Visit note: marine training college, pool and quayside

The college teaches inspection work and wants a small tethered underwater vehicle with an open frame, lamps and a camera (an ROV). Students fly it in a chlorinated pool, in lakes and alongside a sea quay. With its sister schools it will take 5 a year.

What they need:
- Working depth 20 m, IP68.
- Hold position on any heading in a current of 0.25 m/s.
- See the hull above and the bottom below: the view must tilt at least 80 degrees up and down.
- Carry 0.5 kg (weighed in water) on a hook at the bow, in the camera's view, without hanging nose-down.
- If power fails with nothing on the hook, it comes up by itself, right way up.
- One person lifts it out by hand: 25 kg at most.
- It travels in a case of 850 x 600 x 300 mm inside, with the tether unplugged or coiled separately.
- A failed drive, lamp or camera is changed at the poolside without opening any sealed electronics.

What it must connect to: their surface unit and tether stay. The unit gives 48 V, 450 W, through a 10 A fuse and a latching stop button. The tether is 20 m long and 8 mm thick, with four AWG20 power cores, one RS-485 pair and one analogue video pair. Its vehicle end is supplied bare, so we choose the plug.

Money: works cost of about €9,000 a vehicle, with all one-off costs carried by the first year's five. Above that they buy a used one.

They knock things about. Expect it to be set down hard on concrete and to bump the pool wall. Rinsing after sea use can be relied on, careful storage cannot.

**Design reasoning**

**What 20 metres, half a knot and a hook demand**

At 20 m the water presses with 1000 × 9.81 × 20 = 0.2 MPa. That is mild for metal tubes, so sealing matters more than wall thickness.

The worst current is on the beam. A side of 0.74 × 0.24 m with a drag factor of 1.2 gives 0.5 × 1000 × 1.2 × 0.178 × 0.25² = 6.7 N. Half the drag of 20 m of tether adds 3 N, so sideways thrust must exceed 9.7 N.

The hook sits 350 mm ahead of the middle. Its 4.9 N pitches the bow down with 1.7 N m.

The tether drops 9.4 A × 0.67 Ω = 6.3 V, which leaves 42 V and about 390 W at the vehicle.

**Seven thrusters, four of them upright**

Two upright thrusters amidships would lift the load but could not hold the pitch. I put four at the corners, at X ±243 and Y ±172. The front pair then pushes up with 2 to 3 N each under a full hook.

For the horizontal moves, four angled thrusters would give strong sway, but make eight in all: 8 × 2.3 A × 24 V = 442 W, more than arrives. Two for surge and yaw and one for sway make seven and 386 W. With converter losses even that is slightly too much, so the controller reads the supply current and holds the thrusters back.

The surge pair stands 210 mm apart. Further out, the corner pods would stand deeper in their jets. The price is a short yaw lever.

**Foam above, motors below**

The deck carries two floats of closed-cell PVC foam, 150 kg/m³, routed, sealed with epoxy and painted. Each litre lifts 0.85 kg, and the foam crushes at 2 MPa, ten times the water's pressure. Pods and side cylinders lie under the deck. I estimate 35 mm between the centres of buoyancy and mass, so 200 N × 0.035 m = 7 N m rights the vehicle from its side.

A steel bar at the stern and four sliding weights trim it.

**A frame that weighs nothing in water**

A 3.2 mm aluminium sheet is as stiff as 12 mm polypropylene, but weighs 5.4 kg/m² in water, where polypropylene lifts 1.2. Polypropylene also shrugs off salt and chlorine. Deck, three beams, bulkhead and keel are 12 mm sheet. The side frames are 25 mm, with rounded edges, because hands hold them and concrete meets them. Each runs forward in a horn, 50 mm high, to X 375. Without the horns the probe's tip at X 367 would meet the pool wall first, and after it the lamps' bezels at X 335, and neither gives way.

All are routed, which needs no tooling. M5 screws pull into steel cross dowels 25 mm inside the panel edges, which hold far better than a thread in polypropylene. Tongues on deck and beams take the shear.

**Three dry compartments instead of one**

One 90 mm tube across the vehicle could hold everything in line: 176 mm of controller, two 108 mm drivers and two 58 mm converters. With caps that makes 614 mm, wider than the case, and one leak would drown it all.

So the crosswise housing, 90 × 420 mm, holds only the controller. A 60 × 344 mm cylinder on each side holds a 48-to-24 V converter and a driver board, in two cans on a central junction block.

The cans are aluminium for the heat. A 3.2 mm PVC wall under the converter's tray would add at least 4 K/W, or 90 K at 23 W. Solid aluminium trays, bolted to the wet block and lying 0.2 mm from the can, should give 0.7 K/W, or 16 K.

Where the housing's wall carries pressure it is at least 2.5 mm thick, so the hoop stress stays at 0.2 × 45 / 2.5 = 3.6 MPa. Tubes, caps and blocks are turned from 6061 and anodised.

**One drive pod, eight times**

Ready-made underwater thrusters would serve seven drives, but leave the camera's slow tilt to a second design. I put brushed 36 mm, 24 V planetary gearmotors in a turned 46 mm pod, which is the same for all eight drives but for the tilt shaft's outer end.

- **Propeller:** 100 mm in a 103 mm duct bore. The motor gives 0.25 N m at 1,400 rpm, 37 W. An ideal 20 N jet through that bore needs about 16 W, so 20 N looks reachable. Reversed, I expect 14 N.
- **Gear ratio:** 5.2:1. At 4.3:1 the propeller would turn 1.21 times faster and load the motor 1.21³ = 1.8 times as much.
- **Shaft:** 8 mm, 316 stainless. A ball bearing between two clips takes thrust both ways, an acetal sleeve carries the outer end, and two lip seals rated for 5 bar sit between. The shaft's flat end floats in the coupling's slot, so the gearbox carries torque only.
- **Ducts:** PA12, printed from powder. For 35 a year, a €6,000 mould would add €1,200 to each vehicle. Both mouths flare, for thrust either way.
- **Propellers:** brass blades, laser-cut and rolled, silver-brazed into turned hubs. A zinc nut holds each one and protects its hub and shaft.

**A camera that tilts**

The eighth pod, with a 516:1 gearbox, turns the camera at 60 degrees/s through ±90 degrees. The camera is clamped near its balance point: even 0.3 kg at 20 mm would need only 0.06 N m of the 1 N m available. Two horns meet a 5 mm pin at 95 degrees. At the 2 N m current limit the pin takes 2 / 0.029 = 69 N, 19 mm from the bracket, which bends it to about 107 MPa.

The hook stands 17 to 28 degrees off the level camera's axis, ahead of the lamps. The windows are 6 mm acrylic; over a 42 mm seat the pressure bends them to about 3 MPa.

**Seventeen plugs**

Every wet cable ends in a keyed underwater plug, so drives, lamps and camera change without opening electronics. The tether is anchored to the housing's port cap by a mesh grip, so pulls from the surface do not reach its plug. It is threaded through the grip and a stern guide before the plug is moulded on. Push-in clips hold most cables clear of the propellers.

**Building and opening it**

Pods, lamps, camera and housings are closed on the bench; the three electronics housings are also vacuum-tested. Deck, keel, two beams and bulkhead go together with the horizontal thrusters, then the side frames with the third beam, tilt unit, sensor pod, lamps and corner thrusters. Housing and cylinders are strapped into printed saddles with hose clamps, then come plugs and floats. A cylinder leaves through the side frame's 416 mm window.

**Check against the brief**

The changes called for below are not yet in the model: it still has the tilt unit, and the horns that must go with it, too far back, and it lacks the vehicle's own tether tail with its coupling, the bent probe arm, and the guard bar or yielding mounts at the bow.

- **Depth 20 m, IP68:** missed by about 0.8 m with this tether: that much of its 20 m lies on the vehicle, so it reaches 19.2 m at most. Before release the vehicle must get its own tail of the same cable, joined to the tether by a wet coupling that bears the pull. It has to measure 0.8 m plus the tether's run from the surface unit to the water, plus slack for its bow in the current and for flying off to the side, and costs a coupling and 0.3 V a metre. The stresses worked out above are low at 20 m: 3.6 MPa where 6061-T6 yields at 240, and 3 MPa where acrylic breaks at about 70. The sealing is to be tested.
- **Current 0.25 m/s:** to be tested. The side cylinders shade the sway jet and cost an estimated 15 %, so the weaker way gives 12 N against 9.7 N, plus 0.15 N for each metre of the tail's slack.
- **Tilt 80 degrees:** met downward, missed upward. The drive turns 90 degrees either way, but beyond about 38 degrees up the deck stands in the middle of the view, so the hull above is seen only at a slant. Before release the tilt unit must move forward until the camera looks up past deck and lamps, and the side frames' horns must grow with it, or camera and probe will stand ahead of them at the pool wall. How far has to be worked out with the case's length, the fore-and-aft trim and the hook's longer lever.
- **Hook 0.5 kg:** met on thrust: each front thruster needs at most 3 N of the 14 N expected upward. The view of it is to be tested: it needs a lens of 60 degrees or more, and the probe's arm hides the nearer leg from the level camera. The camera's order must name that lens, and the arm must be bent out of the line of sight. Without power a full hook sinks the vehicle, unless the trim weights (3.4 N in water) come off first.
- **Surfaces upright, hook empty:** to be tested; only about 3 N of lift is planned, and the tether's weight in water comes off it. The college must be asked for that weight, and the floats sized to it.
- **25 kg:** met. The rated mass is 18.1 kg; my sum with wires and ballast is nearer 20.6 kg, which the 21.0 litres displaced also call for. It must be weighed.
- **Case 850 x 600 x 300:** met as drawn, at 745 x 523 x 238 mm, from stern guide to horns, over the hand grips and up to the tether grip. That leaves 105 mm for moving the tilt unit and the horns forward; whether it is enough must still be checked. To pack the tether separately, its grip, guide and clip must be undone as well as its plug.
- **48 V, 450 W:** met by limiting; all seven thrusters cannot run flat out together.
- **Poolside exchange:** met, with extra work. A surge thruster comes out only after the corner thruster behind it, the sway thruster only after the port cylinder. For a front corner thruster or the tilt drive the main float comes off first, because its nose overhangs their fastenings.
- **Knocks and hard set-downs:** to be tested. The side frames meet the ground and the walls abeam. At the stern the tether guide touches first and gives way, then the rear float's foam meets the wall. At the bow the side frames' horns touch first, 8 mm ahead of the probe and 40 mm ahead of the lamps. They shield both at a flat wall, but not from a post or ladder that comes between the horns: there the probe or a lamp's bezel still touches first, and neither gives way. A guard bar between the horns, or yielding mounts for probe and lamps, must be added.
- **Pool, lake and sea:** to be tested. Jointing compound parts stainless steel from aluminium in the threads, but the steel hose clamps lie straight on the anodising. How long that lasts in salt and chlorine once knocked isn't shown; scratched samples with clamps on must be soaked in both.
- **Five a year:** met; none of the pieces made for it needs a mould or die.
- **€9,000:** not costed. Routed sheet, printed ducts, brushed gearmotors and one common pod serve it. Pieces, work and a fifth of the one-off costs must be added up before release, tail and coupling included.

design.py (build123d, millimetres) builds the pieces and their assembly, and ends with product, the parts list, where each made piece names the folder of its shop programs. Its other words: bodies: what moves as one, the first standing still; joins: how the copies of a body hold; joints: a tree, each at 0 in the pose drawn; order: each copy with the way it comes from, and how far; show: about six seconds of the product at work; yearly: how many are made in a year; spec: the ratings, loads, sizes and flows of such a product; drives: what moves each axis; tools: tool points with their payload; balances: it walks, flies, swims or balances; harnesses: wires and cables with their ends, holds and runs, cut to length. Part 1 of 4:

FILE: design.py
"""Tethered open-frame underwater vehicle: seven ducted thrusters, two lamps and a tilting camera."""

from collections import namedtuple
from math import cos, radians, sin

from build123d import *


# X points forward, Y to port, Z up. Pairs are listed starboard first.
SIDES = (-1, 1)

# A turned piece: outside and inside as (diameter, z) or (diameter, z, chamfer) with z rising,
# and grooves as (root diameter, from z, to z). A hole: its mouth, its way in, diameter and depth.
Turned = namedtuple("Turned", "outside inside grooves inner_grooves", defaults=((), ()))
Bore = namedtuple("Bore", "at along d depth sink", defaults=(0,))


def polar(radius, angle, z=0):
    return Vector(radius * cos(radians(angle)), radius * sin(radians(angle)), z)


def radial(radius, angle, z, d, depth):
    """A hole that points at the Z axis."""
    return Bore(polar(radius, angle, z), polar(-1, angle), d, depth)


UP, DOWN = (0, 0, 1), (0, 0, -1)
COARSE, DRILL_POINT = {2.5: 0.45, 3: 0.5, 4: 0.7, 5: 0.8, 6: 1}, 0.3
ON = (Align.CENTER, Align.CENTER, Align.MIN)
UNDER = (Align.CENTER, Align.CENTER, Align.MAX)

# ---------------------------------------------------------------- frame
SHEET = 12
DECK_TOP = 170
DECK_LOW = DECK_TOP - SHEET
DECK_END, DECK_CORNER, DECK_EDGE = 320, 62, 3
FRAME_Y, FRAME_T, FRAME_H, FRAME_EDGE = 235, 25, 180, 4
FRAME_OUTLINE = [(-248, 0, 45), (250, 0, 35), (250, 55, 15), (375, 55, 20), (375, 105, 20), (250, 105, 15),  # a horn meets walls ahead of probe and lamps
                 (250, FRAME_H, 55), (-248, FRAME_H, 12)]
SILL, LINTEL = 32, 150
FRAME_WINDOW = [(-208, SILL, 22), (208, SILL, 10), (208, LINTEL, 24), (-208, LINTEL, 8)]
GRIP_X, GRIP_T, GRIP_STRETCH = (-26, 74), 1.5, 0.8
HAND_NOTCH, HAND_Y = (-28, 80), 197
TONGUE, MORTISE_DEEP, TONGUE_PLAY, RELIEF_D = 4, 4.5, 0.5, 7
DECK_TONGUES = [(-182, 24), (-52, 20), (109, 24), (172, 24)]  # middle and length, each with a screw
DECK_WINDOWS = [(-245, 0, 90, 120), *((78, side * 152, 76, 54) for side in SIDES)]  # middle and size, under the floats
BEAM_X, BEAM_W, BEAM_LOW, BEAM_TONGUE = 75, 50, 8, 26
BEAM_TOP, BOW_BEAM_X = BEAM_LOW + SHEET, 192
BEAMS = (-BEAM_X, BEAM_X, BOW_BEAM_X)
BULKHEAD_X, BULKHEAD_BOLT_Z, BULKHEAD_BOLT_Y = -174, 16, 25
KEEL_Y, KEEL_FRONT, KEEL_BOLT_X = 0, 115, 100
KEEL_HUMP = [(72, DECK_LOW, 6), (45, 182, 30), (-25, 182, 30)]  # rises round the duct into the deck's opening
DOWEL_D, DOWEL_HOLE, DOWEL_IN, BOLT_HOLE, BOLT_DEEP, BOLT_SINK = 10, 10.2, 25, 5.5, 38, 11.4
PILOT_29, PILOT_42, M3_CLEAR, M6_CLEAR = 2.3, 3.2, 3.4, 6.6
CLIP_STUD, CLIP_STAND = 5, 9  # push-in cable clips
WEIGHT_Y, WEIGHT_SIZE, WEIGHT_TRAVEL = 92, (40, 40, 8), 30
BALLAST_SIZE, BALLAST_Y, BALLAST_Z, BALLAST_BOLT_Y = (280, 20, 25), 36, 14, 120  # brings the weight under the centre of buoyancy

# ---------------------------------------------------------------- floats
FLOAT_H, FLOAT_EDGE = 60, 8
FLOAT_REAR, FLOAT_FRONT, FLOAT_NOSE = -71, 180, 234
FLOAT_EAR, FLOAT_WING, FLOAT_NOSE_Y = 232, 255, 118
KEYHOLE_X, KEYHOLE_D, KEYHOLE_SLOT, DECK_OPENING = 19, 146, 72, 136
NOSE_UNDERCUT, CABLE_ROOM_X, CABLE_ROOM_W = 40, 163, 28
FLOAT_BOLTS = [(x, side * 135) for x in (26, 130) for side in SIDES]
INSERT_D, INSERT_HOLE, INSERT_L = 14, 14.2, 20
REAR_FLOAT_X, REAR_FLOAT_Y, REAR_FLOAT_EDGE = (-303, -198), 110, 6
REAR_WING_X, REAR_WING_Y, REAR_WING_H, REAR_WING_CLEAR = -326, 152, 26, 72
REAR_BOLTS, REAR_SINK_D, REAR_SINK = [(-258, side * 77) for side in SIDES], 16, 6
LIMITER_D, LIMITER_WALL, LIMITER_HOLE, LIMITER_L = 10, 1.5, 10.2, FLOAT_H - REAR_SINK  # keeps the bolts from crushing the foam

# ---------------------------------------------------------------- axes
HEAVE_X, HEAVE_Y, HEAVE_CLOCK = 243, 172, 55
SURGE_Y, SURGE_Z = 105, 82
SWAY_X, SWAY_Z = 10, 110
TILT_X, TILT_Y, TILT_Z, TILT_RANGE, TILT_STOP = 235, -14, 92, 90, 95

# ---------------------------------------------------------------- drive pod, z = 0 on the gearbox face
POD_D, POD_BORE, POD_THREAD, FINE = 46, 40, 42, 1
SEAL_PLAY, SQUEEZE = 0.1, 0.2
SPIGOT_L, SPIGOT_THREAD, SPIGOT_GROOVE, THREAD_RELIEF = 15, 7, (9.3, 12), 2
SOCKET_THREAD = SPIGOT_THREAD + 0.5
POD_END, TAIL_T, MOUNT_T, HEAD_TOP, NOSE_D, NOSE_TOP = -92, 6, 3.5, 25, 20, 43
MOUNT_TOP = HEAD_TOP + MOUNT_T
MOUNT_PCD, MOUNT_BORE, MOUNT_NOTCH = 35, 22, 8  # duct or bracket is screwed to the head's face, clear of the pressure joint
MOUNT_SCREWS = [polar(MOUNT_PCD / 2, 90 * k, HEAD_TOP) for k in range(4)]
TUBE_FLATS, TUBE_FLAT_Z, TUBE_FLAT_W = 44, -8, 12  # for a spanner
MOTOR_D, GEARBOX_L, MOTOR_L, MOTOR_PILOT, MOTOR_PCD = 36, 26.5, 76.5, 22, 28
MOTOR_SHAFT, MOTOR_FLAT, MOTOR_SHAFT_L, MOTOR_TAP, TAG_X, TAG_H = 8, 3, 9, 7, 12, 6
MOTOR_SCREWS = [polar(MOTOR_PCD / 2, 45 + 90 * k) for k in range(4)]
COUPLING_D, COUPLING_ENDS, SET_SCREW_D, SET_SCREW_L, SET_SCREW_Z = 14, (3, 14.5), 4, 4, 6
DOG_T, DOG_L, DOG_PLAY = 4, 4, 0.1  # the shaft's flat end floats in the coupling's slot, so the gearbox bears torque only
BEARING_Z, BEARING_W, BEARING_RACE, BEARING_SHOULDER, SHOULDER_T = 17, 5, 10.6, 14.2, 1.5  # ball bearing 688, which takes the thrust both ways
BEARING_TOP = BEARING_Z + BEARING_W
E_CLIP_D, E_CLIP_GAP, E_CLIP_T, E_GROOVE_D, E_GROOVE_W = 12, 5.3, 0.7, 6, 0.75  # DIN 6799 size 6
SEAL_D, SEAL_W, SEAL_Z, SEAL_BACK = 16, 5, 25, 9  # two lip seals with grease between them
SEAL_ROOM = 0.3  # wide seals still let the sleeve bearing clear the circlip's groove
BUSH_Z, BUSH_TOP = SEAL_Z + 2 * SEAL_W + SEAL_ROOM, 40.7
BUSH_PRESS, BUSH_PLAY = 0.06, 0.15  # pressing and water each close the bore; about 0.07 is left
CIRCLIP_GROOVE, CIRCLIP_T = (16.8, BUSH_TOP, BUSH_TOP + 1.1), 1  # DIN 472 16 x 1
SHAFT_D, SHAFT_Z, SHAFT_CONE, SHAFT_END_D, SHAFT_STEP, SHAFT_THREAD, SHAFT_TOP = 8, 11, (41.5, 43.5), 6, 55, 5, 64.5
PIN_D, PIN_L, PIN_Z, PIN_PLAY = 2, 12, 45.5, 0.05  # a slip fit; the hub shuts the pin in
TILT_END_D, TILT_PIN_D, TILT_PIN_L, TILT_PIN_Z = 7, 3, 16, 58
ANODE_D, ANODE_H = 11, 10
PORT_D, TETHER_PORT_D, TETHER_PITCH, PENETRATOR_H = 10, 12, 1.5, 11  # M10 x 1 and M12 x 1.5 cable entries
RECEPTACLE_IN, RECEPTACLE_HEX, RECEPTACLE_H = 10, 4, 12  # a box spanner goes over it
PLUG_SLEEVE, PLUG_ELBOW, PLUG_BOOT = (4.5, 15), 22, 20


def groove_root(bore, cord):
    return bore - 2 * cord * (1 - SQUEEZE)


def spigot(z, way):
    """Outside of a cap from its shoulder at z: M42 x 1, then the O-ring land and its lead-in."""
    land = POD_BORE - SEAL_PLAY
    return [(POD_THREAD, z + way * SPIGOT_THREAD, 0.7), (land, z + way * SPIGOT_THREAD),
            (land, z + way * (SPIGOT_L - 1.5)), (land - 1.2, z + way * SPIGOT_L)][::way]


def spigot_grooves(z, way):
    return [(POD_THREAD - 1.5, *sorted((z, z + way * THREAD_RELIEF))),
            (groove_root(POD_BORE, 2), *sorted(z + way * s for s in SPIGOT_GROOVE))]


def socket(z, way):
    """Inside of a can from its mouth at z: M42 x 1, then a lead-in to the O-ring's bore."""
    step = z + way * SOCKET_THREAD
    return [(POD_THREAD, z, 0.3), (POD_THREAD, step), (POD_THREAD - FINE, step), (POD_BORE, step + way * 1.2)][::way]


def socket_relief(z, way):
    return (POD_THREAD + 0.3, *sorted((z + way * SOCKET_THREAD, z + way * (SOCKET_THREAD - THREAD_RELIEF))))


POD_HEAD = Turned(
    [*spigot(SPIGOT_L, -1), (POD_THREAD, SPIGOT_L), (POD_D, SPIGOT_L), (POD_D, HEAD_TOP, 0.6), (NOSE_D, HEAD_TOP), (NOSE_D, NOSE_TOP, 0.4)],
    [(MOTOR_PILOT + 0.05, 0, 0.4), (MOTOR_PILOT + 0.05, 3), (COUPLING_D + 2, 3), (COUPLING_D + 2, BEARING_Z - SHOULDER_T),
     (BEARING_SHOULDER, BEARING_Z - SHOULDER_T), (BEARING_SHOULDER, BEARING_Z), (SEAL_D, BEARING_Z), (SEAL_D, NOSE_TOP, 0.3)],
    spigot_grooves(SPIGOT_L, -1), [CIRCLIP_GROOVE])
MOUNT_TAPS = [Bore(p, DOWN, 3, 7.5) for p in MOUNT_SCREWS]
MOUNT_HOLES = [Bore(p + (0, 0, MOUNT_T), DOWN, M3_CLEAR, MOUNT_T) for p in MOUNT_SCREWS]
POD_HEAD_HOLES = [Bore(p, UP, M3_CLEAR, HEAD_TOP + 1) for p in MOTOR_SCREWS]
POD_TUBE = Turned([(POD_D, POD_END, 0.3), (POD_D, SPIGOT_L, 0.3)], [*socket(POD_END, 1), *socket(SPIGOT_L, -1)],
                  (), [socket_relief(POD_END, 1), socket_relief(SPIGOT_L, -1)])
TAIL_ROOM = 32
TAIL_OUTSIDE = [(POD_D, -TAIL_T, 2), (POD_D, 0), (POD_THREAD, 0), *spigot(0, 1)]
TAIL_CAP = Turned(TAIL_OUTSIDE, [(PORT_D, -TAIL_T), (PORT_D, 0), (TAIL_ROOM, 0), (TAIL_ROOM, SPIGOT_L, 0.5)], spigot_grooves(0, 1))
SENSOR_LID = Turned(TAIL_OUTSIDE, [(0, -TAIL_T), (0, 0), (TAIL_ROOM, 0), (TAIL_ROOM, SPIGOT_L, 0.5)], spigot_grooves(0, 1))
SPANNER_HOLES = [Bore((side * 16, 0, -TAIL_T), UP, 3, 3) for side in SIDES]
COUPLING = Turned([(COUPLING_D, z, 0.4) for z in COUPLING_ENDS],
                  [(MOTOR_SHAFT + 0.02, COUPLING_ENDS[0], 0.3), (MOTOR_SHAFT + 0.02, MOTOR_SHAFT_L), (0, MOTOR_SHAFT_L), (0, COUPLING_ENDS[1])])
COUPLING_HOLE = radial(COUPLING_D / 2, 0, SET_SCREW_Z, SET_SCREW_D, 6)


def stepped_shaft(end, *tip):
    """A cone leads the seals on, clear of the pin hole; a clip lies on each side of the ball bearing."""
    return Turned([(SHAFT_D, SHAFT_Z, 0.4), (SHAFT_D, SHAFT_CONE[0]), (end, SHAFT_CONE[1]), *tip], [(0, SHAFT_Z), (0, SHAFT_TOP)],
                  [(E_GROOVE_D, z, z + E_GROOVE_W) for z in (BEARING_Z - E_GROOVE_W, BEARING_TOP)])


SHAFT = stepped_shaft(SHAFT_END_D, (SHAFT_END_D, SHAFT_STEP - 1.5), (SHAFT_THREAD, SHAFT_STEP), (SHAFT_THREAD, SHAFT_TOP, 0.6))
SHAFT_PIN_HOLE = radial(SHAFT_END_D / 2, 0, PIN_Z, PIN_D + PIN_PLAY, SHAFT_END_D + 1)
TILT_SHAFT = stepped_shaft(TILT_END_D, (TILT_END_D, SHAFT_TOP, 0.6))
TILT_PIN_HOLE = radial(TILT_END_D / 2, 0, TILT_PIN_Z, TILT_PIN_D, TILT_END_D + 1)
SEAL_SPACER = Turned([(SEAL_D - 0.1, z, 0.2) for z in (BEARING_TOP, SEAL_Z)],
                     [(BEARING_SHOULDER, BEARING_TOP), (BEARING_SHOULDER, SEAL_Z - SHOULDER_T), (SEAL_BACK, SEAL_Z - SHOULDER_T), (SEAL_BACK, SEAL_Z)])
SLEEVE_BEARING = Turned(*([(d, z, 0.3) for z in (BUSH_Z, BUSH_TOP)] for d in (SEAL_D + BUSH_PRESS, SHAFT_D + BUSH_PLAY)))

# ---------------------------------------------------------------- duct and propeller
DUCT_D, DUCT_BORE, DUCT_H, STRUTS, STRUT_T = 110, 103, 45, 4, 6
PANEL_TOP = SPIGOT_L + SHEET
CLIP_R, CLIP_LEG, CLIP_W, CLIP_T, CLIP_CORNER, CLIP_HOLE_AT, CLIP_HOLE = 54.6, 14, 13, 1.5, 2, 9.5, 3.2
HUB_D, HUB_Z, HUB_TOP, PIN_SLOT, PIN_CLOCK = 18, 44, 57, 2.1, 45
BLADES, BLADE_Z, BLADE_T, BLADE_ANGLE = 4, 51.5, 1.5, 26
TANG_R, TANG_W, SLOT_W = 6, 8, 1.6
BLADE_EDGE = [(9.5, TANG_W / 2), (30, 14), (46.3, 7.2)]  # an arc from the root to the rounded tip
BLADE_TIP = 50
ROLL_SKEW, ROLL_FROM, ROLL_R, ROLL_ANGLE = 55, 10, 80, 14  # a skewed roll gives camber and twist
HUB = Turned([(HUB_D, HUB_Z, 0.4), (HUB_D, HUB_TOP, 1.2)], [(SHAFT_END_D + 0.05, z, 0.3) for z in (HUB_Z, HUB_TOP)])

# ---------------------------------------------------------------- crosswise housing, caps with z = 0 at the tube's end
HOUSING_X, HOUSING_Z, HOUSING_D, HOUSING_HALF = -120, 182, 90, 185
HOUSING_BORE, HOUSING_SEAT, HOUSING_SEAT_L, HOUSING_CLAMP_Y = 84, 85, 29, 135
HOUSING_RELIEF, HOUSING_RELIEF_L, LEAD_IN = 86.8, 9, 3  # the rings, 86.2 across, pass the screw holes untouched
HOUSING_WINDOW = (-170, -68, 216)
CAP_L, CAP_SPIGOT, CAP_ROOM, BLIND_ROOM, CAP_FLOOR, CAP_FLAT = 25, 28, 64, 56, 20, 43.5
CAP_GROOVES, CAP_SCREW_Z, CAP_SCREW_ANGLES = [(-17.2, -13.5), (-23.7, -20)], -6, (75, 195, 315)
PRY_W, PRY_ANGLES = 2.5, (0, 180)  # notches for a screwdriver's blade in each cap's shoulder
CAP_PORT_Z = CAP_L / 2
CAP_PORTS = {"tether": 216, "camera": 243, "sensor": 270, "trunk 1": 297, "trunk 2": 324, "vent": 90}  # degrees from forward
CAP = Turned(
    [(HOUSING_SEAT - 1.5, -CAP_SPIGOT), (HOUSING_SEAT - SEAL_PLAY, 2 - CAP_SPIGOT), (HOUSING_SEAT - SEAL_PLAY, -HOUSING_RELIEF_L),
     (HOUSING_RELIEF - SEAL_PLAY, -HOUSING_RELIEF_L, 0.5), (HOUSING_RELIEF - SEAL_PLAY, 0), (HOUSING_D, 0, 0.4), (HOUSING_D, CAP_L, 2)],
    [(CAP_ROOM, -CAP_SPIGOT, 0.5), (CAP_ROOM, CAP_FLOOR), (0, CAP_FLOOR), (0, CAP_L)],
    [(groove_root(HOUSING_SEAT, 3), *span) for span in CAP_GROOVES])
STOUT_CAP = CAP._replace(inside=[CAP.inside[0], (CAP_ROOM, 5), (BLIND_ROOM, 5), (BLIND_ROOM, CAP_FLOOR), *CAP.inside[2:]])  # wall for the tether's screws
HOUSING_MOUTH = [(HOUSING_RELIEF + 0.6, 0), (HOUSING_RELIEF, 0.3), (HOUSING_RELIEF, HOUSING_RELIEF_L), (HOUSING_SEAT, HOUSING_RELIEF_L + LEAD_IN),
                 (HOUSING_SEAT, HOUSING_SEAT_L), (HOUSING_BORE, HOUSING_SEAT_L + 2)]
HOUSING_TUBE = Turned([(HOUSING_D, -HOUSING_HALF, 0.3), (HOUSING_D, HOUSING_HALF, 0.3)],
                      [(d, end * (HOUSING_HALF - z)) for end in SIDES for d, z in HOUSING_MOUTH[::-end]])
HOUSING_TUBE_HOLES = [radial(HOUSING_D / 2, 90 + end * (angle - 90), end * (HOUSING_HALF + CAP_SCREW_Z), M3_CLEAR, 5)
                      for end in SIDES for angle in CAP_SCREW_ANGLES]

# ---------------------------------------------------------------- trays and boards, x from the cap's face, z from the can's axis
Tray = namedtuple("Tray", "length width top foot toe screw")
TRAY_T, TRAY_BEND, TRAY_CORNER, STANDOFF_H, STANDOFF_D, BOARD_T, BOARD_X = 2, 2, 3, 6, 4.2, 1.6, 8
MAIN_TRAY = Tray(190, 70, -16, -35, 20.5, (16, -31.8))
# The trays of the side cylinders are solid segments. They are bolted to the wet block on heat paste and lie 0.2 from the can's wall:
# about 0.7 K/W to the water, which is 16 K for a converter's 23 W
SEGMENT_D, SEGMENT_TOP, SEGMENT_FOOT, SEGMENT_SCREW, DRAIN_Z = 53.2, -9, 6, (6.5, -20.7), -18
SIDE_TRAY_L, CONVERTER_TRAY_L, CHANNEL_W, CHANNEL_TOP, CROSS_GROOVE = 116, 76, 20, -16, 10  # a driver reaches the screws along the channel
SEGMENT_HOLES = [Bore((0, y, z), (1, 0, 0), M3_CLEAR, SEGMENT_FOOT) for y, z in [(0, DRAIN_Z), *((side * SEGMENT_SCREW[0], SEGMENT_SCREW[1]) for side in SIDES)]]
CONTROLLER_SIZE, DRIVER_SIZE, BOARD_INSET = (176, 62), (108, 44), 4
BRICK_SIZE, BRICK_HOLES, BRICK_X = (58, 37, 13), (47.2, 26.2), 45  # quarter-brick converter, on heat paste
BRICK_PINS, BRICK_PIN_H = (50.8, 15.2), 5
BRICK_TAPS = [Bore((BRICK_X + i * BRICK_HOLES[0] / 2, j * BRICK_HOLES[1] / 2, SEGMENT_TOP), DOWN, 3, 8) for i in SIDES for j in SIDES]
PAD_X, PAD_SIZE = 34, (30, 20, 4)  # under the bridges; the board squeezes it by a fifth
CONTROLLER_Z, DRIVER_Z = MAIN_TRAY.top - TRAY_T + STANDOFF_H, SEGMENT_TOP + PAD_SIZE[2] * (1 - SQUEEZE)
LEAK_SIZE = (10, 8, 8)  # a probe lies at the bottom of each of the three electronics housings
# Sockets: series, place of pin 1 and turn
DRIVER_SOCKETS = {"J1": ("XT30", 80, 2.5, 90), "J2": ("XH", 26, 16, 180), "J3": ("XH", 25, -16, 0), "J4": ("XH", 43, 16, 180), "J5": ("XH", 42, -16, 0),
                  "J6": ("XH", 62, -17, 0), "J7": ("PH", 74, 18.5, 0), "J8": ("PH", 9, 4, -90), "J9": ("PH", 104, 1, -90)}
CONTROLLER_SOCKETS = {"J1": ("VH", 36, 6, -90), "J2": ("VH", 60, -23, 0), "J3": ("VH", 60, 23, 0), "J4": ("XH", 20, 23, 0), "J5": ("PH", 46, -24, 0),
                      "J6": ("PH", 46, 24, 0), "J7": ("PH", 16, 10, -90), "J8": ("PH", 16, -6, -90), "J9": ("PH", 28, -26, 0)}


def board_holes(size):
    length, width = size
    return [(x, side * (width / 2 - BOARD_INSET)) for x in (BOARD_INSET, length / 2, length - BOARD_INSET) for side in SIDES]


def standoff_places(size):
    return [(BOARD_X + x, y) for x, y in board_holes(size)]


DRIVER_TAPS = [Bore((x, y, DRIVER_Z), DOWN, 3, 5.5) for x, y in standoff_places(DRIVER_SIZE)]
CAP_SCREW_HOLES = [radial((HOUSING_RELIEF - SEAL_PLAY) / 2, angle, CAP_SCREW_Z, 3, 7.4) for angle in CAP_SCREW_ANGLES]
CAP_TRAY_HOLES = [Bore((side * MAIN_TRAY.screw[0], MAIN_TRAY.screw[1], -CAP_SPIGOT), UP, 3, 7) for side in SIDES]
CAP_PORT_HOLES = [radial(CAP_FLAT, angle, CAP_PORT_Z, TETHER_PORT_D if name == "tether" else PORT_D, 16) for name, angle in CAP_PORTS.items()]
GRIP_OFFSET, GRIP_D, GRIP_L, GRIP_TAB, GRIP_PITCH = 11, 12, 44, 3, 13
GRIP_HOLES = [Bore((side * GRIP_PITCH / 2, CAP_FLAT, CAP_PORT_Z), (0, -1, 0), 5, 10.5) for side in SIDES]

# ---------------------------------------------------------------- side cylinders: two cans on a junction block
SIDE_Y, SIDE_Z, SIDE_D, SIDE_BORE, SIDE_CLOCK = 202, 62, 60, 54, 70
BLOCK_HALF, BLOCK_END, BLOCK_BORE, BLOCK_FLAT, BLOCK_ROW = 22, 46, 36, 28, 11
BLOCK_FACES = {"outer": 0, "top": SIDE_CLOCK, "inner": 145, "lower": 200}
# Receptacles: face, end (1 forward, -1 aft) and the cable's heading in degrees from forward
BLOCK_PORTS = {"bow": ("outer", 1, 50), "stern": ("outer", -1, 170), "surge": ("lower", -1, 90), "fourth": ("inner", 1, 0),
               "lamp": ("lower", 1, 25), "trunk": ("inner", -1, 175)}
BLOCK_GROOVES = [sorted((end * a, end * b)) for end in SIDES for a, b in ((35.3, 38), (40.3, 43))]
CAN_L, CAN_FLOOR, CAN_BORE, LATCH_Z, LATCH_TURN, LATCH_W = 150, 4, SEGMENT_D + 0.4, 7, 16, 3.4
CAN_RELIEF, CAN_RELIEF_L, CAN_SEAT_L = 55.6, 9.5, 25  # the rings, 54.8 across, pass the L slots untouched
BLOCK_SPIGOT = [(SIDE_D, BLOCK_HALF, 0.4), (CAN_RELIEF - SEAL_PLAY, BLOCK_HALF), (CAN_RELIEF - SEAL_PLAY, BLOCK_HALF + CAN_RELIEF_L, 0.4),
                (SIDE_BORE - SEAL_PLAY, BLOCK_HALF + CAN_RELIEF_L), (SIDE_BORE - SEAL_PLAY, BLOCK_END - 1.5), (SIDE_BORE - 1.3, BLOCK_END)]
BLOCK = Turned([(d, end * z, *rest) for end in SIDES for d, z, *rest in BLOCK_SPIGOT[::end]],
               [(BLOCK_BORE, -BLOCK_END, 0.5), (BLOCK_BORE, BLOCK_END, 0.5)],
               [(groove_root(SIDE_BORE, 2), *span) for span in BLOCK_GROOVES])
BLOCK_PORT_HOLES = [radial(BLOCK_FLAT, BLOCK_FACES[face], end * BLOCK_ROW, PORT_D, 12) for face, end, *_ in [*BLOCK_PORTS.values(), ("top", 0)]]
BLOCK_LATCH_HOLES = [radial((CAN_RELIEF - SEAL_PLAY) / 2, angle, end * (BLOCK_HALF + LATCH_Z), 3, 6.6) for angle in (0, 180) for end in SIDES]
BLOCK_TRAY_HOLES = [Bore(polar(SEGMENT_SCREW[1], SIDE_CLOCK, end * BLOCK_END) + polar(side * SEGMENT_SCREW[0], SIDE_CLOCK + 90), (0, 0, -end), 3, 7)
                    for end in SIDES for side in SIDES]
SIDE_CAN = Turned([(SIDE_D, 0, 0.4), (SIDE_D, CAN_L, 2)],
                  [(CAN_RELIEF, 0, 0.4), (CAN_RELIEF, CAN_RELIEF_L), (SIDE_BORE, CAN_RELIEF_L + LEAD_IN), (SIDE_BORE, CAN_SEAT_L),
                   (CAN_BORE, CAN_SEAT_L + 1), (CAN_BORE, CAN_L - CAN_FLOOR), (0, CAN_L - CAN_FLOOR), (0, CAN_L)])

# ---------------------------------------------------------------- saddles and DIN 3017 hose clamps
SADDLE_L, BAND_W, BAND_T, BRIDGE = 32, 9, 0.6, 5
SIDE_SADDLE_SCREWS = [(-11, -17), (11, 17)]  # along and across the can
HOUSING_EAR, LAMP_EAR, EAR_T = 58, 35, 9

# ---------------------------------------------------------------- lamps and camera, z = 0 under the window
LAMP_X, LAMP_Y, LAMP_Z, LAMP_D, LAMP_L, LAMP_CLAMP_X, LAMP_SLOT = 326, 76, 184, 48, 110, 278, 55
CAMERA_Y, CAMERA_L, CAMERA_PIVOT = -108, 47, 33
BEZEL_D, BEZEL_THREAD, BEZEL_OPENING, BEZEL_LIP, COLLAR_L = 60, 54, 42, 3, 9
WINDOW_D, WINDOW_T, WINDOW_SEAT, WINDOW_GAP = 50, 6, 42, 1.6
OPTIC_BORE, OPTIC_DEEP, WELL_D, WELL_DEEP, WEB_T, WEB_HOLE, OPTIC_SCREW_R = 38, 14, 36, 20, 6, 10, 13.5
OPTIC_BOARD_D = 35
LAMP_HOLLOW = (44, SPIGOT_L + 2 - LAMP_L, -WELL_DEEP - WEB_T - 1)  # lightens the bow
OPTIC_HOLES = [Bore((side * OPTIC_SCREW_R, 0, -WELL_DEEP), DOWN, 2.5, WEB_T + 1) for side in SIDES]


def optic_body(length, *hollow):
    web = -WELL_DEEP - WEB_T
    return Turned(
        [(LAMP_D, -length, 0.8), (LAMP_D, -COLLAR_L), (BEZEL_THREAD, -COLLAR_L, 0.7), (BEZEL_THREAD, -WINDOW_GAP, 0.7),
         (WINDOW_SEAT, -WINDOW_GAP), (WINDOW_SEAT, 0, 0.2)],
        [*socket(-length, 1), (POD_BORE, web), (WEB_HOLE, web), (WEB_HOLE, -WELL_DEEP), (WELL_D, -WELL_DEEP),
         (WELL_D, -OPTIC_DEEP), (OPTIC_BORE, -OPTIC_DEEP), (OPTIC_BORE, 0, 0.3)],
        (), [socket_relief(-length, 1), *hollow])


LAMP_BODY, CAMERA_BODY = optic_body(LAMP_L, LAMP_HOLLOW), optic_body(CAMERA_L)
BEZEL = Turned([(BEZEL_D, -COLLAR_L, 1), (BEZEL_D, WINDOW_T + BEZEL_LIP, 1.5)],
               [(BEZEL_THREAD, -COLLAR_L, 0.3), (BEZEL_THREAD, 1), (WINDOW_D + 0.6, 1, 0.3), (WINDOW_D + 0.6, WINDOW_T),
                (BEZEL_OPENING, WINDOW_T), (BEZEL_OPENING, WINDOW_T + BEZEL_LIP, 1.5)],
               (), [(BEZEL_THREAD + 0.3, -1, 1)])
REFLECTOR = Turned([(OPTIC_BORE - 0.1, -OPTIC_DEEP, 0.5), (OPTIC_BORE - 0.1, -0.1)], [(22, -OPTIC_DEEP), (36, -0.1)])
RING_W, RING_WALL, RING_HUB, RING_SLIT, RING_LUG = 20, 4, 20, 2, 33
RING_HUB_END = TILT_Y - CAMERA_Y - NOSE_TOP - 0.6
RING_FITS = [radial(RING_HUB_END, 0, 0, TILT_END_D + 0.05, SHAFT_TOP - NOSE_TOP),
             Bore((TILT_Y - CAMERA_Y - TILT_PIN_Z, 0, -RING_HUB / 2), UP, TILT_PIN_D, RING_HUB)]  # a drill sizes both after printing
STOP_R, STOP_D, STOP_L, STOP_PRESS, HORN_L, HORN_W = 29, 5, 35, 0.01, 32, 8  # two horns on the hub meet a pin in the bracket

# ---------------------------------------------------------------- tilt bracket, probe, sensor pod, tether guide
PROBE_X, PROBE_Y, PROBE_Z, PROBE_STUD = 313, -90, 110, 6
BRACKET_T, BRACKET_BOLTS = 12, (-28, 16)  # from the tilt axis
BRACKET_EDGE, BRACKET_RECESS = 0.5, POD_D + 0.1
BRACKET_FACE = TILT_Y - MOUNT_TOP
BRACKET_Y = BRACKET_FACE + BRACKET_T / 2
BRACKET_H, ARM_H = DECK_LOW - TILT_Z, PROBE_Z - TILT_Z
ARM_ROOT, ARM_BOLTS, ARM_TIP_W, ARM_TIP_L = (35, 61), (41, 55), 16, 15  # root and bolts from the tilt axis
ARM_OUTLINE = [*((TILT_X + x, BRACKET_FACE) for x in ARM_ROOT), *((PROBE_X, PROBE_Y - side * ARM_TIP_W / 2) for side in SIDES),
               (PROBE_X - ARM_TIP_L, PROBE_Y - ARM_TIP_W / 2, 8), (TILT_X + ARM_ROOT[0], -58, 10)]
ARM_HOLES = [*(Bore((TILT_X + x - PROBE_X, BRACKET_FACE - PROBE_Y, 0), (0, -1, 0), 5, 9.5) for x in ARM_BOLTS), Bore((0, 0, 0), (-1, 0, 0), PROBE_STUD, 10.5)]
BRACKET_OUTLINE = [(-36, BRACKET_H), (-36, -30, 30), (18, -30, 30), (ARM_ROOT[1] + 2, ARM_H - 8, 8), (ARM_ROOT[1] + 2, ARM_H + 8, 6), (23, 42, 20), (23, BRACKET_H)]
BRACKET_WINDOW = [(-21, 37, 6), (9, 37, 6), (9, 57, 6), (-21, 57, 6)]
BRACKET_TAPS = [Bore((x, BRACKET_H, MOUNT_TOP - BRACKET_T / 2), (0, -1, 0), 5, 15) for x in BRACKET_BOLTS]
BRACKET_HOLES = [*MOUNT_HOLES, *(Bore((x, ARM_H, MOUNT_TOP), DOWN, BOLT_HOLE, BRACKET_T) for x in ARM_BOLTS)]
STOP_HOLE = Bore((0, STOP_R, MOUNT_TOP), DOWN, STOP_D - STOP_PRESS, BRACKET_T + 1)
PROBE = Turned([(PROBE_STUD, -9, 0.8), (PROBE_STUD, 0), (12, 0, 0.4), (12, 32, 0.8), (8, 32), (8, 54, 1.5)], [(0, -9), (0, 54)],
               [(8, 14, 20), (PROBE_STUD - 1.4, -THREAD_RELIEF, 0)])
HOOK_D, HOOK_AT, HOOK_LEG, HOOK_FOOT = 2.5, (26, 48), 12, -2
PROBE_HOLES = [radial(6, 0, z, HOOK_D + 0.1, 6 - HOOK_FOOT) for z in HOOK_AT]
SENSOR_X, SENSOR_D, SENSOR_H, SENSOR_FOOT, SENSOR_LEDGE = 232, 48, 47, (52, 3), 15
SENSOR_PORT_Z, SENSOR_FLAT, SENSOR_SPOT, COMPASS_SCREW_Y = 25, 22, 18, 15
SENSOR_POD = Turned(
    [(SENSOR_FOOT[0], 0, 0.3), (*SENSOR_FOOT, 0.5), (SENSOR_D, SENSOR_FOOT[1]), (SENSOR_D, SENSOR_H, 0.8)],
    [(PORT_D, 0), (PORT_D, TAIL_T), (24, TAIL_T), (24, SENSOR_LEDGE), (36, SENSOR_LEDGE), (36, SENSOR_H - SPIGOT_L - 0.5),
     (POD_BORE, SENSOR_H - SPIGOT_L - 0.5), *socket(SENSOR_H, -1)],
    (), [socket_relief(SENSOR_H, -1)])
COMPASS_HOLES = [Bore((0, side * COMPASS_SCREW_Y, SENSOR_LEDGE), DOWN, 2.5, 5.5) for side in SIDES]
SENSOR_PORT = radial(SENSOR_FLAT, 0, SENSOR_PORT_Z, PORT_D, 7)
SENSOR_COLLAR_D, SENSOR_COLLAR_H, COLLAR_NIP = 66, 7, 0.2  # the collar stands off the deck, so that it clamps the pod's foot
SENSOR_COLLAR = Turned([(SENSOR_COLLAR_D, COLLAR_NIP, 0.3), (SENSOR_COLLAR_D, SENSOR_COLLAR_H, 0.6)],
                       [(SENSOR_FOOT[0] + 0.2, COLLAR_NIP, 0.3), (SENSOR_FOOT[0] + 0.2, SENSOR_FOOT[1]), (SENSOR_D + 0.2, SENSOR_FOOT[1], 0.5), (SENSOR_D + 0.2, SENSOR_COLLAR_H)])
COLLAR_HOLES = [Bore(polar(29.5, angle, SENSOR_COLLAR_H), DOWN, 3.2, SENSOR_COLLAR_H + 1) for angle in (90, 180, 270)]
BOW_NOTCH_X, BOW_NOTCH_Y = 268, 24
GUIDE_AT, GUIDE_D, GUIDE_L, GUIDE_WAIST = (-362, -38, 220), 15, 40, 12
TIE_W, TIE_T, TIE_BOLT_X = 9, 1.6, 14  # the sleeve stands on a cable tie, which gives way to a knock

# ---------------------------------------------------------------- cables and their push-in clips: seat, way of the stud, way of the cable
CABLE_D, TRUNK_D, TETHER_D = 5, 6.5, 8
SILL_CLIP_X, SILL_CLIP_Y, BEAM_CLIP_Y = 140, FRAME_Y + FRAME_T / 2, 142
CABLE_CLIPS = {
    "V1": ((SILL_CLIP_X, -SILL_CLIP_Y, SILL), DOWN, (1, 0, 0)),
    "V2": ((SILL_CLIP_X, SILL_CLIP_Y, SILL), DOWN, (1, 0, 0)),
    "V3": ((-SILL_CLIP_X, SILL_CLIP_Y, SILL), DOWN, (-1, 0, 0)),
    "V4": ((-SILL_CLIP_X, -SILL_CLIP_Y, SILL), DOWN, (-1, 0, 0)),
    "tilt": ((BOW_BEAM_X, BEAM_CLIP_Y, BEAM_TOP), DOWN, (1, 0, 0)),
    "lamp 1": ((100, -112, DECK_LOW), UP, (4, 3, 0)),
    "lamp 2": ((100, 112, DECK_LOW), UP, (4, -3, 0)),
    "sensor a": ((20, -112, DECK_LOW), UP, (2, 1, 0)),
    "sensor b": ((150, -22, DECK_LOW), UP, (2, 1, 0)),
    "camera a": ((20, -90, DECK_LOW), UP, (2, 1, 0)),
    "camera b": ((KEEL_FRONT + CLIP_STAND, -3, DECK_LOW), UP, (0, 1, 0)),
    "camera c": ((KEEL_FRONT, KEEL_Y + SHEET / 2, TILT_Z), (-1, 0, 0), (0, -1, 0)),
}
TRUNK_CLIPS = {f"trunk {k}": ((-59, y, DECK_LOW), UP, (0, 1, 0)) for k, y in (("a", -80), ("b", 80))}
TETHER_CLIPS = {"tether": ((-287, -219, DECK_LOW), UP, (5, -3, 0))}
ALL_CLIPS = CABLE_CLIPS | TRUNK_CLIPS | TETHER_CLIPS


# ================================================================ places
def frame_at(origin, z_dir, x_dir):
    return Location(Plane(origin, x_dir, z_dir))


FLIP = Rot(X=180)
HEAVE_SPOTS = [(i * HEAVE_X, j * HEAVE_Y) for i, j in ((1, -1), (1, 1), (-1, 1), (-1, -1))]
AXES = ["V1", "V2", "V3", "V4", "H1", "H2", "H3", "tilt"]
THRUSTERS = [
    *(Pos(x, y, DECK_LOW - SPIGOT_L) * Rot(Z=HEAVE_CLOCK * y / HEAVE_Y) for x, y in HEAVE_SPOTS),
    *(frame_at((BULKHEAD_X + SPIGOT_L, side * SURGE_Y, SURGE_Z), (-1, 0, 0), (0, 1, 1)) for side in SIDES),
    frame_at((SWAY_X, KEEL_Y - SPIGOT_L, SWAY_Z), (0, 1, 0), (1, 0, 1)),
]
HANDS = [1, -1, 1, -1, 1, -1, 1]  # right- and left-hand propellers cancel their torque in pairs
TILT_POD = frame_at((TILT_X, TILT_Y, TILT_Z), (0, -1, 0), (1, 0, 0))
PODS = [*THRUSTERS, TILT_POD]
ROTOR_ANGLES = [65, 45, 0, 20, 0, 0, 0, 0]
ROTORS = [pod * Rot(Z=angle) for pod, angle in zip(PODS, ROTOR_ANGLES)]
PROPELLERS = {hand: [rotor * Rot(Z=-PIN_CLOCK) for rotor, h in zip(ROTORS, HANDS) if h == hand] for hand in SIDES}
DUCT_CLIPS = [pod * Rot(Z=360 / STRUTS * k) * Pos(CLIP_R, 0, PANEL_TOP) for pod in THRUSTERS for k in range(STRUTS)]
CLIP_FEET = [(clip * Pos(X=CLIP_HOLE_AT)).position for clip in DUCT_CLIPS]
LAMPS = [frame_at((LAMP_X, side * LAMP_Y, LAMP_Z), (1, 0, 0), (0, 1, 0)) for side in SIDES]
CAMERA = frame_at((TILT_X + CAMERA_PIVOT, CAMERA_Y, TILT_Z), (1, 0, 0), (0, 1, 0))
CAMERA_RING = CAMERA * Pos(Z=-CAMERA_PIVOT)
OPTICS = [*LAMPS, CAMERA]
SENSOR = Pos(SENSOR_X, 0, DECK_TOP)
SENSOR_TOP = SENSOR * Pos(Z=SENSOR_H) * FLIP
TAILS = [*(pod * Pos(Z=POD_END) for pod in PODS), *(lamp * Pos(Z=-LAMP_L) for lamp in LAMPS), CAMERA * Pos(Z=-CAMERA_L)]
HOUSING = frame_at((HOUSING_X, 0, HOUSING_Z), (0, -1, 0), (1, 0, 0))
ENTRY_CAP, BLIND_CAP = CAPS = [HOUSING * Rot(Y=turn) * Pos(Z=HOUSING_HALF) for turn in (0, 180)]
MAIN_RACK = frame_at((HOUSING_X, CAP_SPIGOT - HOUSING_HALF, HOUSING_Z), UP, (0, 1, 0))
BLOCKS = [frame_at((0, side * SIDE_Y, SIDE_Z), (side, 0, 0), UP) * Rot(Z=-SIDE_CLOCK) for side in SIDES]
DRIVER_RACKS = [Pos(BLOCK_END, side * SIDE_Y, SIDE_Z) for side in SIDES]
POWER_RACKS = [Pos(-BLOCK_END, side * SIDE_Y, SIDE_Z) * Rot(Z=180) for side in SIDES]
SIDE_SADDLES = [frame_at((end * BEAM_X, side * SIDE_Y, SIDE_Z), (side, 0, 0), (0, side, 0)) for side in SIDES for end in SIDES]
HOUSING_SADDLES = [HOUSING * Pos(Z=-side * HOUSING_CLAMP_Y) for side in SIDES]
LAMP_SADDLES = [lamp * Pos(Z=LAMP_CLAMP_X - LAMP_X) for lamp in LAMPS]
PROBE_PLACE = frame_at((PROBE_X, PROBE_Y, PROBE_Z), (1, 0, 0), UP)
TIE_PLACE = Pos(-DECK_END, GUIDE_AT[1], DECK_LOW)

# Frame joints: where the screw enters the panel's edge, the way out of that edge, and the way of the cross dowel.
BULKHEAD_MID, KEEL_MID = BULKHEAD_X - SHEET / 2, KEEL_Y + SHEET / 2
SIDE_BOLTS = [*((x, DECK_LOW + SHEET / 2, UP) for x, _ in DECK_TONGUES), *((x, BEAM_LOW + SHEET / 2, UP) for x in BEAMS),
              (BULKHEAD_MID, BULKHEAD_BOLT_Z, (1, 0, 0))]
SIDE_JOINTS = [frame_at((x, side * FRAME_Y, z), (0, side, 0), way) for side in SIDES for x, z, way in SIDE_BOLTS]
UPRIGHT_JOINTS = [*(frame_at((end * BEAM_X, KEEL_MID, BEAM_TOP), DOWN, (0, 1, 0)) for end in SIDES),
                  frame_at((KEEL_BOLT_X, KEEL_MID, DECK_LOW), UP, (0, 1, 0)),
                  *(frame_at((BULKHEAD_MID, side * BULKHEAD_BOLT_Y, DECK_LOW), UP, (1, 0, 0)) for side in SIDES)]


def seat(radius, angle, z):
    """A place on the side of a round piece, its Z pointing outward."""
    return frame_at(polar(radius, angle, z), polar(1, angle), UP)


def cap_port(name):
    """An entry of the housing, with X inboard."""
    return ENTRY_CAP * seat(CAP_FLAT, CAP_PORTS[name], CAP_PORT_Z) * Rot(Z=180)


def block_port(side, face, end, heading=0):
    """An entry of a junction block, with X along its cable."""
    return BLOCKS[side > 0] * seat(BLOCK_FLAT, BLOCK_FACES[face], side * end * BLOCK_ROW) * Rot(Z=90 + side * (heading - 90))


# Every unit unplugs. Connectors by the kind of their cable, then by name.
SIDE_LOADS = [("V1", "V4", "H1", "H3", "lamp 1"), ("V2", "V3", "H2", "tilt", "lamp 2")]
CONNECTORS = {
    "Cable": {**{name: block_port(side, *port) for side, names in zip(SIDES, SIDE_LOADS) for name, port in zip(names, BLOCK_PORTS.values())},
              **{name: cap_port(name) for name in ("camera", "sensor")}},
    "Trunk": {**{f"side {n}": block_port(side, *BLOCK_PORTS["trunk"]) for n, side in enumerate(SIDES, 1)},
              **{name: cap_port(name) for name in ("trunk 1", "trunk 2")}},
    "Tether": {"tether": cap_port("tether")},
}


# ================================================================ shared features
def broken(points):
    """A closed run of (diameter, z, chamfer) as (radius, z), each chamfer replaced by its two ends."""
    plain = [Vector(p[0] / 2, p[1]) for p in points]
    corners = []
    for k, (point, here) in enumerate(zip(points, plain)):
        if len(point) > 2:
            corners += [here + (plain[(k + step) % len(plain)] - here).normalized() * point[2] for step in SIDES]
        else:
            corners.append(here)
    return [(p.X, p.Y) for p in corners]


def half_section(piece):
    """The sketch that a turned piece is revolved from."""
    with BuildSketch(Plane.XZ) as section:
        Polygon(*broken([*piece.outside, *piece.inside[::-1]]), align=None)
        for grooves, way in ((piece.grooves, Align.MIN), (piece.inner_grooves, Align.MAX)):
            for root, start, end in grooves:
                with Locations((root / 2, start)):
                    Rectangle(5, end - start, align=(way, Align.MIN), mode=Mode.SUBTRACT)
    return section.sketch


def outline(corners):
    """A flat shape through corners (x, y) or (x, y, radius)."""
    turning = sum(a[0] * b[1] - b[0] * a[1] for a, b in zip(corners, [*corners[1:], corners[0]]))
    with BuildSketch() as shape:
        Polygon(*[c[:2] for c in corners[::1 if turning > 0 else -1]], align=None)
        for x, y, radius in (c for c in corners if len(c) > 2):
            fillet(shape.vertices().sort_by_distance((x, y, 0))[0], radius)
    return shape.sketch


def both_sides(corners):
    """Corners of the port half, followed by their mirror images."""
    return [*corners, *((x, -y, *rest) for x, y, *rest in corners[::-1])]


def drill(*holes):
    """Cuts holes, with their countersinks, into the part that is being built."""
    for size in dict.fromkeys(hole[2:] for hole in holes):
        d, depth, sink = size
        with Locations([Plane(hole.at, z_dir=hole.along) for hole in holes if hole[2:] == size]):
            Cylinder(d / 2, depth, align=ON, mode=Mode.SUBTRACT)
            if sink:
                Cone(sink / 2, 0, sink / 2, align=ON, mode=Mode.SUBTRACT)


def drill_blind(*holes):
    """The same for holes that end in the drill's point."""
    drill(*holes)
    for d in dict.fromkeys(hole.d for hole in holes):
        with Locations([Plane(hole.at, z_dir=hole.along).offset(hole.depth) for hole in holes if hole.d == d]):
            Cone(d / 2, 0, DRILL_POINT * d, align=ON, mode=Mode.SUBTRACT)


def core_hole(hole, pitch):
    """What is drilled for a thread of that diameter and depth."""
    return hole._replace(d=round(hole.d - pitch, 2), depth=hole.depth + 1.6 * pitch)


def tap_blind(*holes):
    drill(*holes)
    drill_blind(*(core_hole(hole, COARSE[hole.d]) for hole in holes))


def mill_flats(radius, angles, z, length):
    """Cuts flats along the round part that is being built."""
    with Locations([seat(radius, angle, z) for angle in angles]):
        Box(length, 30, 5, align=ON, mode=Mode.SUBTRACT)


def add_tongues(tongues):
    """Adds tongues for both side frames to the sketch that is being built, with reliefs for the cutter."""
    for x, length in tongues:
        with Locations([(x, side * FRAME_Y) for side in SIDES]):
            Rectangle(length, 2 * TONGUE)
            with GridLocations(length + RELIEF_D, 0, 2, 1):
                Circle(RELIEF_D / 2, mode=Mode.SUBTRACT)


def edge_bolts(tongues):
    return [Bore((x, side * (FRAME_Y + TONGUE), SHEET / 2), (0, -side, 0), BOLT_HOLE, BOLT_DEEP + TONGUE) for x, _ in tongues for side in SIDES]


def through(points, d, sink=0, top=SHEET):
    return [Bore((x, y, top), DOWN, d, top, sink) for x, y in points]

# ================================================================ frame
def deck_plan():
    slot_in, slot_out = LAMP_Y - LAMP_SLOT / 2, LAMP_Y + LAMP_SLOT / 2
    rear, front, half = HOUSING_WINDOW
    with BuildSketch() as plan:
        add(outline(both_sides([
            (-DECK_END, FRAME_Y, DECK_CORNER), (HAND_NOTCH[0], FRAME_Y), (HAND_NOTCH[0], HAND_Y + 4, 18),
            (HAND_NOTCH[1], HAND_Y + 4, 18), (HAND_NOTCH[1], FRAME_Y), (DECK_END, FRAME_Y, DECK_CORNER),
            (DECK_END, slot_out, 6), (CABLE_ROOM_X, slot_out, 12), (CABLE_ROOM_X, slot_in, 12), (DECK_END, slot_in, 4),
            (DECK_END, BOW_NOTCH_Y, 18), (BOW_NOTCH_X, BOW_NOTCH_Y, 16)])))
        add_tongues(DECK_TONGUES)
        add(outline(both_sides([(rear, half, 6), (front, half, 6)])), mode=Mode.SUBTRACT)
        with Locations((KEYHOLE_X, 0)):
            Circle(DECK_OPENING / 2, mode=Mode.SUBTRACT)
        with Locations(HEAVE_SPOTS):
            Circle(DUCT_D / 2 + 0.3, mode=Mode.SUBTRACT)
        with Locations((SENSOR_X, 0)):
            Circle(10, mode=Mode.SUBTRACT)  # for the sensor pod's penetrator
        for x, y, *size in DECK_WINDOWS:
            with Locations((x, y)):
                RectangleRounded(*size, 15, mode=Mode.SUBTRACT)
    return plan.sketch


SADDLE_SCREWS = [*((HOUSING_X + ear * HOUSING_EAR, side * HOUSING_CLAMP_Y) for side in SIDES for ear in SIDES),
                 *((LAMP_CLAMP_X, side * LAMP_Y + ear * LAMP_EAR) for side in SIDES for ear in SIDES)]
BRACKET_SCREWS = [(TILT_X + x, BRACKET_Y) for x in BRACKET_BOLTS]
DECK_HOLES = [
    *through([(x, side * (FRAME_Y - DOWEL_IN)) for x, _ in DECK_TONGUES for side in SIDES], DOWEL_HOLE),
    *through([(j.position.X, j.position.Y) for j in UPRIGHT_JOINTS[2:]] + BRACKET_SCREWS, BOLT_HOLE, BOLT_SINK),
    *through(SADDLE_SCREWS, 4.5, 8.2),
    *through([(TIE_BOLT_X - DECK_END, GUIDE_AT[1])], 4.5, 9.2),
    *through(FLOAT_BOLTS + REAR_BOLTS, M6_CLEAR),
    *through([(p.X, p.Y) for p in CLIP_FEET[:4 * STRUTS]] + [(SENSOR_X + h.at.X, h.at.Y) for h in COLLAR_HOLES], PILOT_29),
    *through([at[:2] for at, stud, _ in ALL_CLIPS.values() if stud == UP], CLIP_STUD),
]
DECK_EDGE_HOLES = edge_bolts(DECK_TONGUES)


def make_deck():
    with BuildPart() as deck:
        extrude(deck_plan(), SHEET)
        fillet(deck.faces().sort_by(Axis.Z)[-1].outer_wire().edges(), DECK_EDGE)
        drill(*DECK_HOLES)
        drill_blind(*DECK_EDGE_HOLES)
    return deck.part


def side_frame_plan():
    with BuildSketch() as plan:
        add(outline(FRAME_OUTLINE))
        add(outline(FRAME_WINDOW), mode=Mode.SUBTRACT)
    return plan.sketch


def mortise_plan():
    with BuildSketch() as plan:
        for x, length in DECK_TONGUES:
            with Locations((x, DECK_LOW + SHEET / 2)):
                SlotCenterToCenter(length + TONGUE_PLAY, SHEET + TONGUE_PLAY)
        with Locations([(x, BEAM_LOW + SHEET / 2) for x in BEAMS]):
            SlotCenterToCenter(BEAM_TONGUE + TONGUE_PLAY, SHEET + TONGUE_PLAY)
    return plan.sketch


FRAME_HOLES = through([(x, z) for x, z, _ in SIDE_BOLTS], BOLT_HOLE, BOLT_SINK, FRAME_T)
SILL_HOLES = [Bore((end * SILL_CLIP_X, 0, FRAME_T / 2), (0, 1, 0), CLIP_STUD, SILL + 1) for end in SIDES]


def make_starboard_frame():
    with BuildPart() as frame:
        extrude(side_frame_plan(), FRAME_T)
        fillet(frame.edges().filter_by(Plane.XY), FRAME_EDGE)
        extrude(mortise_plan(), MORTISE_DEEP, mode=Mode.SUBTRACT)
        drill(*FRAME_HOLES, *SILL_HOLES)
    return frame.part


def make_port_frame():
    return mirror(make_starboard_frame(), Plane.XY)


def beam_plan():
    with BuildSketch() as plan:
        Rectangle(BEAM_W, 2 * FRAME_Y)
        add_tongues([(0, BEAM_TONGUE)])
        with GridLocations(0, 2 * WEIGHT_Y, 1, 2):
            SlotCenterToCenter(WEIGHT_TRAVEL, 6.8, rotation=90, mode=Mode.SUBTRACT)  # the trim weights slide here
    return plan.sketch


BEAM_HOLES = [*through([(0, side * (FRAME_Y - DOWEL_IN)) for side in SIDES], DOWEL_HOLE),
              *through([(x, side * SIDE_Y + y) for side in SIDES for x, y in SIDE_SADDLE_SCREWS], 4.5),
              *through([(0, BEAM_CLIP_Y)], CLIP_STUD)]
BEAM_EDGE_HOLES = [*edge_bolts([(0, BEAM_TONGUE)]), Bore((0, KEEL_MID, 0), UP, BOLT_HOLE, SHEET + 1, BOLT_SINK)]


def make_beam():
    with BuildPart() as beam:
        extrude(beam_plan(), SHEET)
        drill(*BEAM_HOLES)
        drill_blind(*BEAM_EDGE_HOLES)
    return beam.part


def bulkhead_plan():
    waist = SIDE_Y - SIDE_D / 2 - 2
    half = [(FRAME_Y, 4), (FRAME_Y, 28), (waist, 28, SIDE_D / 2), (waist, 148, 25), (58, 148, 8), (46, DECK_LOW)]
    with BuildSketch() as plan:
        add(outline([*half, *((-x, *rest) for x, *rest in half[::-1])]))
        with Locations([(side * SURGE_Y, SURGE_Z) for side in SIDES]):
            Circle(DUCT_D / 2 + 0.3, mode=Mode.SUBTRACT)
        with Locations((0, 68)):
            RectangleRounded(70, 80, 15, mode=Mode.SUBTRACT)  # lets the water through
    return plan.sketch


BULKHEAD_HOLES = [
    *through([(side * y, z) for side in SIDES for y, z in ((FRAME_Y - DOWEL_IN, BULKHEAD_BOLT_Z), (BULKHEAD_BOLT_Y, DECK_LOW - DOWEL_IN))], DOWEL_HOLE),
    *through([(BALLAST_Y + side * BALLAST_BOLT_Y, BALLAST_Z) for side in SIDES], M6_CLEAR),
    *through([(p.Y, p.Z) for p in CLIP_FEET[4 * STRUTS:6 * STRUTS]], PILOT_29)]
BULKHEAD_EDGE_HOLES = [*(Bore((side * FRAME_Y, BULKHEAD_BOLT_Z, SHEET / 2), (-side, 0, 0), BOLT_HOLE, BOLT_DEEP) for side in SIDES),
                       *(Bore((side * BULKHEAD_BOLT_Y, DECK_LOW, SHEET / 2), (0, -1, 0), BOLT_HOLE, BOLT_DEEP) for side in SIDES)]


def make_bulkhead():
    with BuildPart() as bulkhead:
        extrude(bulkhead_plan(), SHEET)
        drill(*BULKHEAD_HOLES)
        drill_blind(*BULKHEAD_EDGE_HOLES)
    return bulkhead.part


def keel_plan():
    rear = -BEAM_X - BEAM_W / 2
    with BuildSketch() as plan:
        add(outline([(rear, BEAM_TOP), (KEEL_FRONT, BEAM_TOP, 10), (KEEL_FRONT, DECK_LOW), *KEEL_HUMP, (rear, 80, 20)]))
        with Locations((SWAY_X, SWAY_Z)):
            Circle(DUCT_D / 2 + 0.3, mode=Mode.SUBTRACT)
    return plan.sketch


KEEL_HOLES = [*through([*((end * BEAM_X, BEAM_TOP + DOWEL_IN) for end in SIDES), (KEEL_BOLT_X, DECK_LOW - DOWEL_IN)], DOWEL_HOLE),
              *through([(p.X, p.Z) for p in CLIP_FEET[6 * STRUTS:]], PILOT_29)]
KEEL_EDGE_HOLES = [*(Bore((end * BEAM_X, BEAM_TOP, SHEET / 2), (0, 1, 0), BOLT_HOLE, BOLT_DEEP) for end in SIDES),
                   Bore((KEEL_BOLT_X, DECK_LOW, SHEET / 2), (0, -1, 0), BOLT_HOLE, BOLT_DEEP),
                   Bore((KEEL_FRONT, TILT_Z, SHEET / 2), (-1, 0, 0), CLIP_STUD, 12)]


def make_keel():
    with BuildPart() as keel:
        extrude(keel_plan(), SHEET)
        drill(*KEEL_HOLES)
        drill_blind(*KEEL_EDGE_HOLES)
    return keel.part


def make_trim_weight():
    with BuildPart() as weight:
        Box(*WEIGHT_SIZE, align=ON)
        Hole(M6_CLEAR / 2)
    return weight.part


def make_ballast_bar():
    with BuildPart() as bar:
        Box(*BALLAST_SIZE, align=ON)
        with GridLocations(2 * BALLAST_BOLT_Y, 0, 2, 1):
            Hole(M6_CLEAR / 2)
    return bar.part


# ================================================================ floats
def main_float_plan():
    rear, front = HAND_NOTCH
    with BuildSketch() as plan:
        add(outline(both_sides([
            (FLOAT_REAR, FLOAT_EAR, 12), (rear, FLOAT_EAR, 14), (rear, HAND_Y, 20), (front, HAND_Y, 18),
            (front, FLOAT_WING, 10), (FLOAT_FRONT, FLOAT_WING, 10), (FLOAT_FRONT, FLOAT_NOSE_Y, 22),
            (FLOAT_NOSE, FLOAT_NOSE_Y, 10), (FLOAT_NOSE, KEYHOLE_SLOT / 2, 10), (KEYHOLE_X, KEYHOLE_SLOT / 2)])))
        with Locations((KEYHOLE_X, 0)):
            Circle(KEYHOLE_D / 2, mode=Mode.SUBTRACT)
        fillet(plan.vertices().sort_by_distance((KEYHOLE_X + KEYHOLE_D / 2, 0, 0))[:2], 20)
    return plan.sketch


def undercut_plan():
    """Room under the two noses for the lamps and their cables."""
    wall = FLOAT_FRONT + 3
    inner, outer = LAMP_Y - CABLE_ROOM_W / 2, LAMP_Y + CABLE_ROOM_W / 2
    return outline(both_sides([(wall, inner, 5), (CABLE_ROOM_X, inner, 11), (CABLE_ROOM_X, outer, 11), (wall, outer, 5),
                               (wall, FLOAT_NOSE_Y + 35), (FLOAT_NOSE + 12, FLOAT_NOSE_Y + 35)]))


def rebate_plan():
    """The wings lie on the side frames."""
    with BuildSketch() as plan:
        with Locations([((HAND_NOTCH[1] + FLOAT_FRONT) / 2, side * (FRAME_Y + 19)) for side in SIDES]):
            Rectangle(FLOAT_FRONT - HAND_NOTCH[1] + 30, 40)
    return plan.sketch
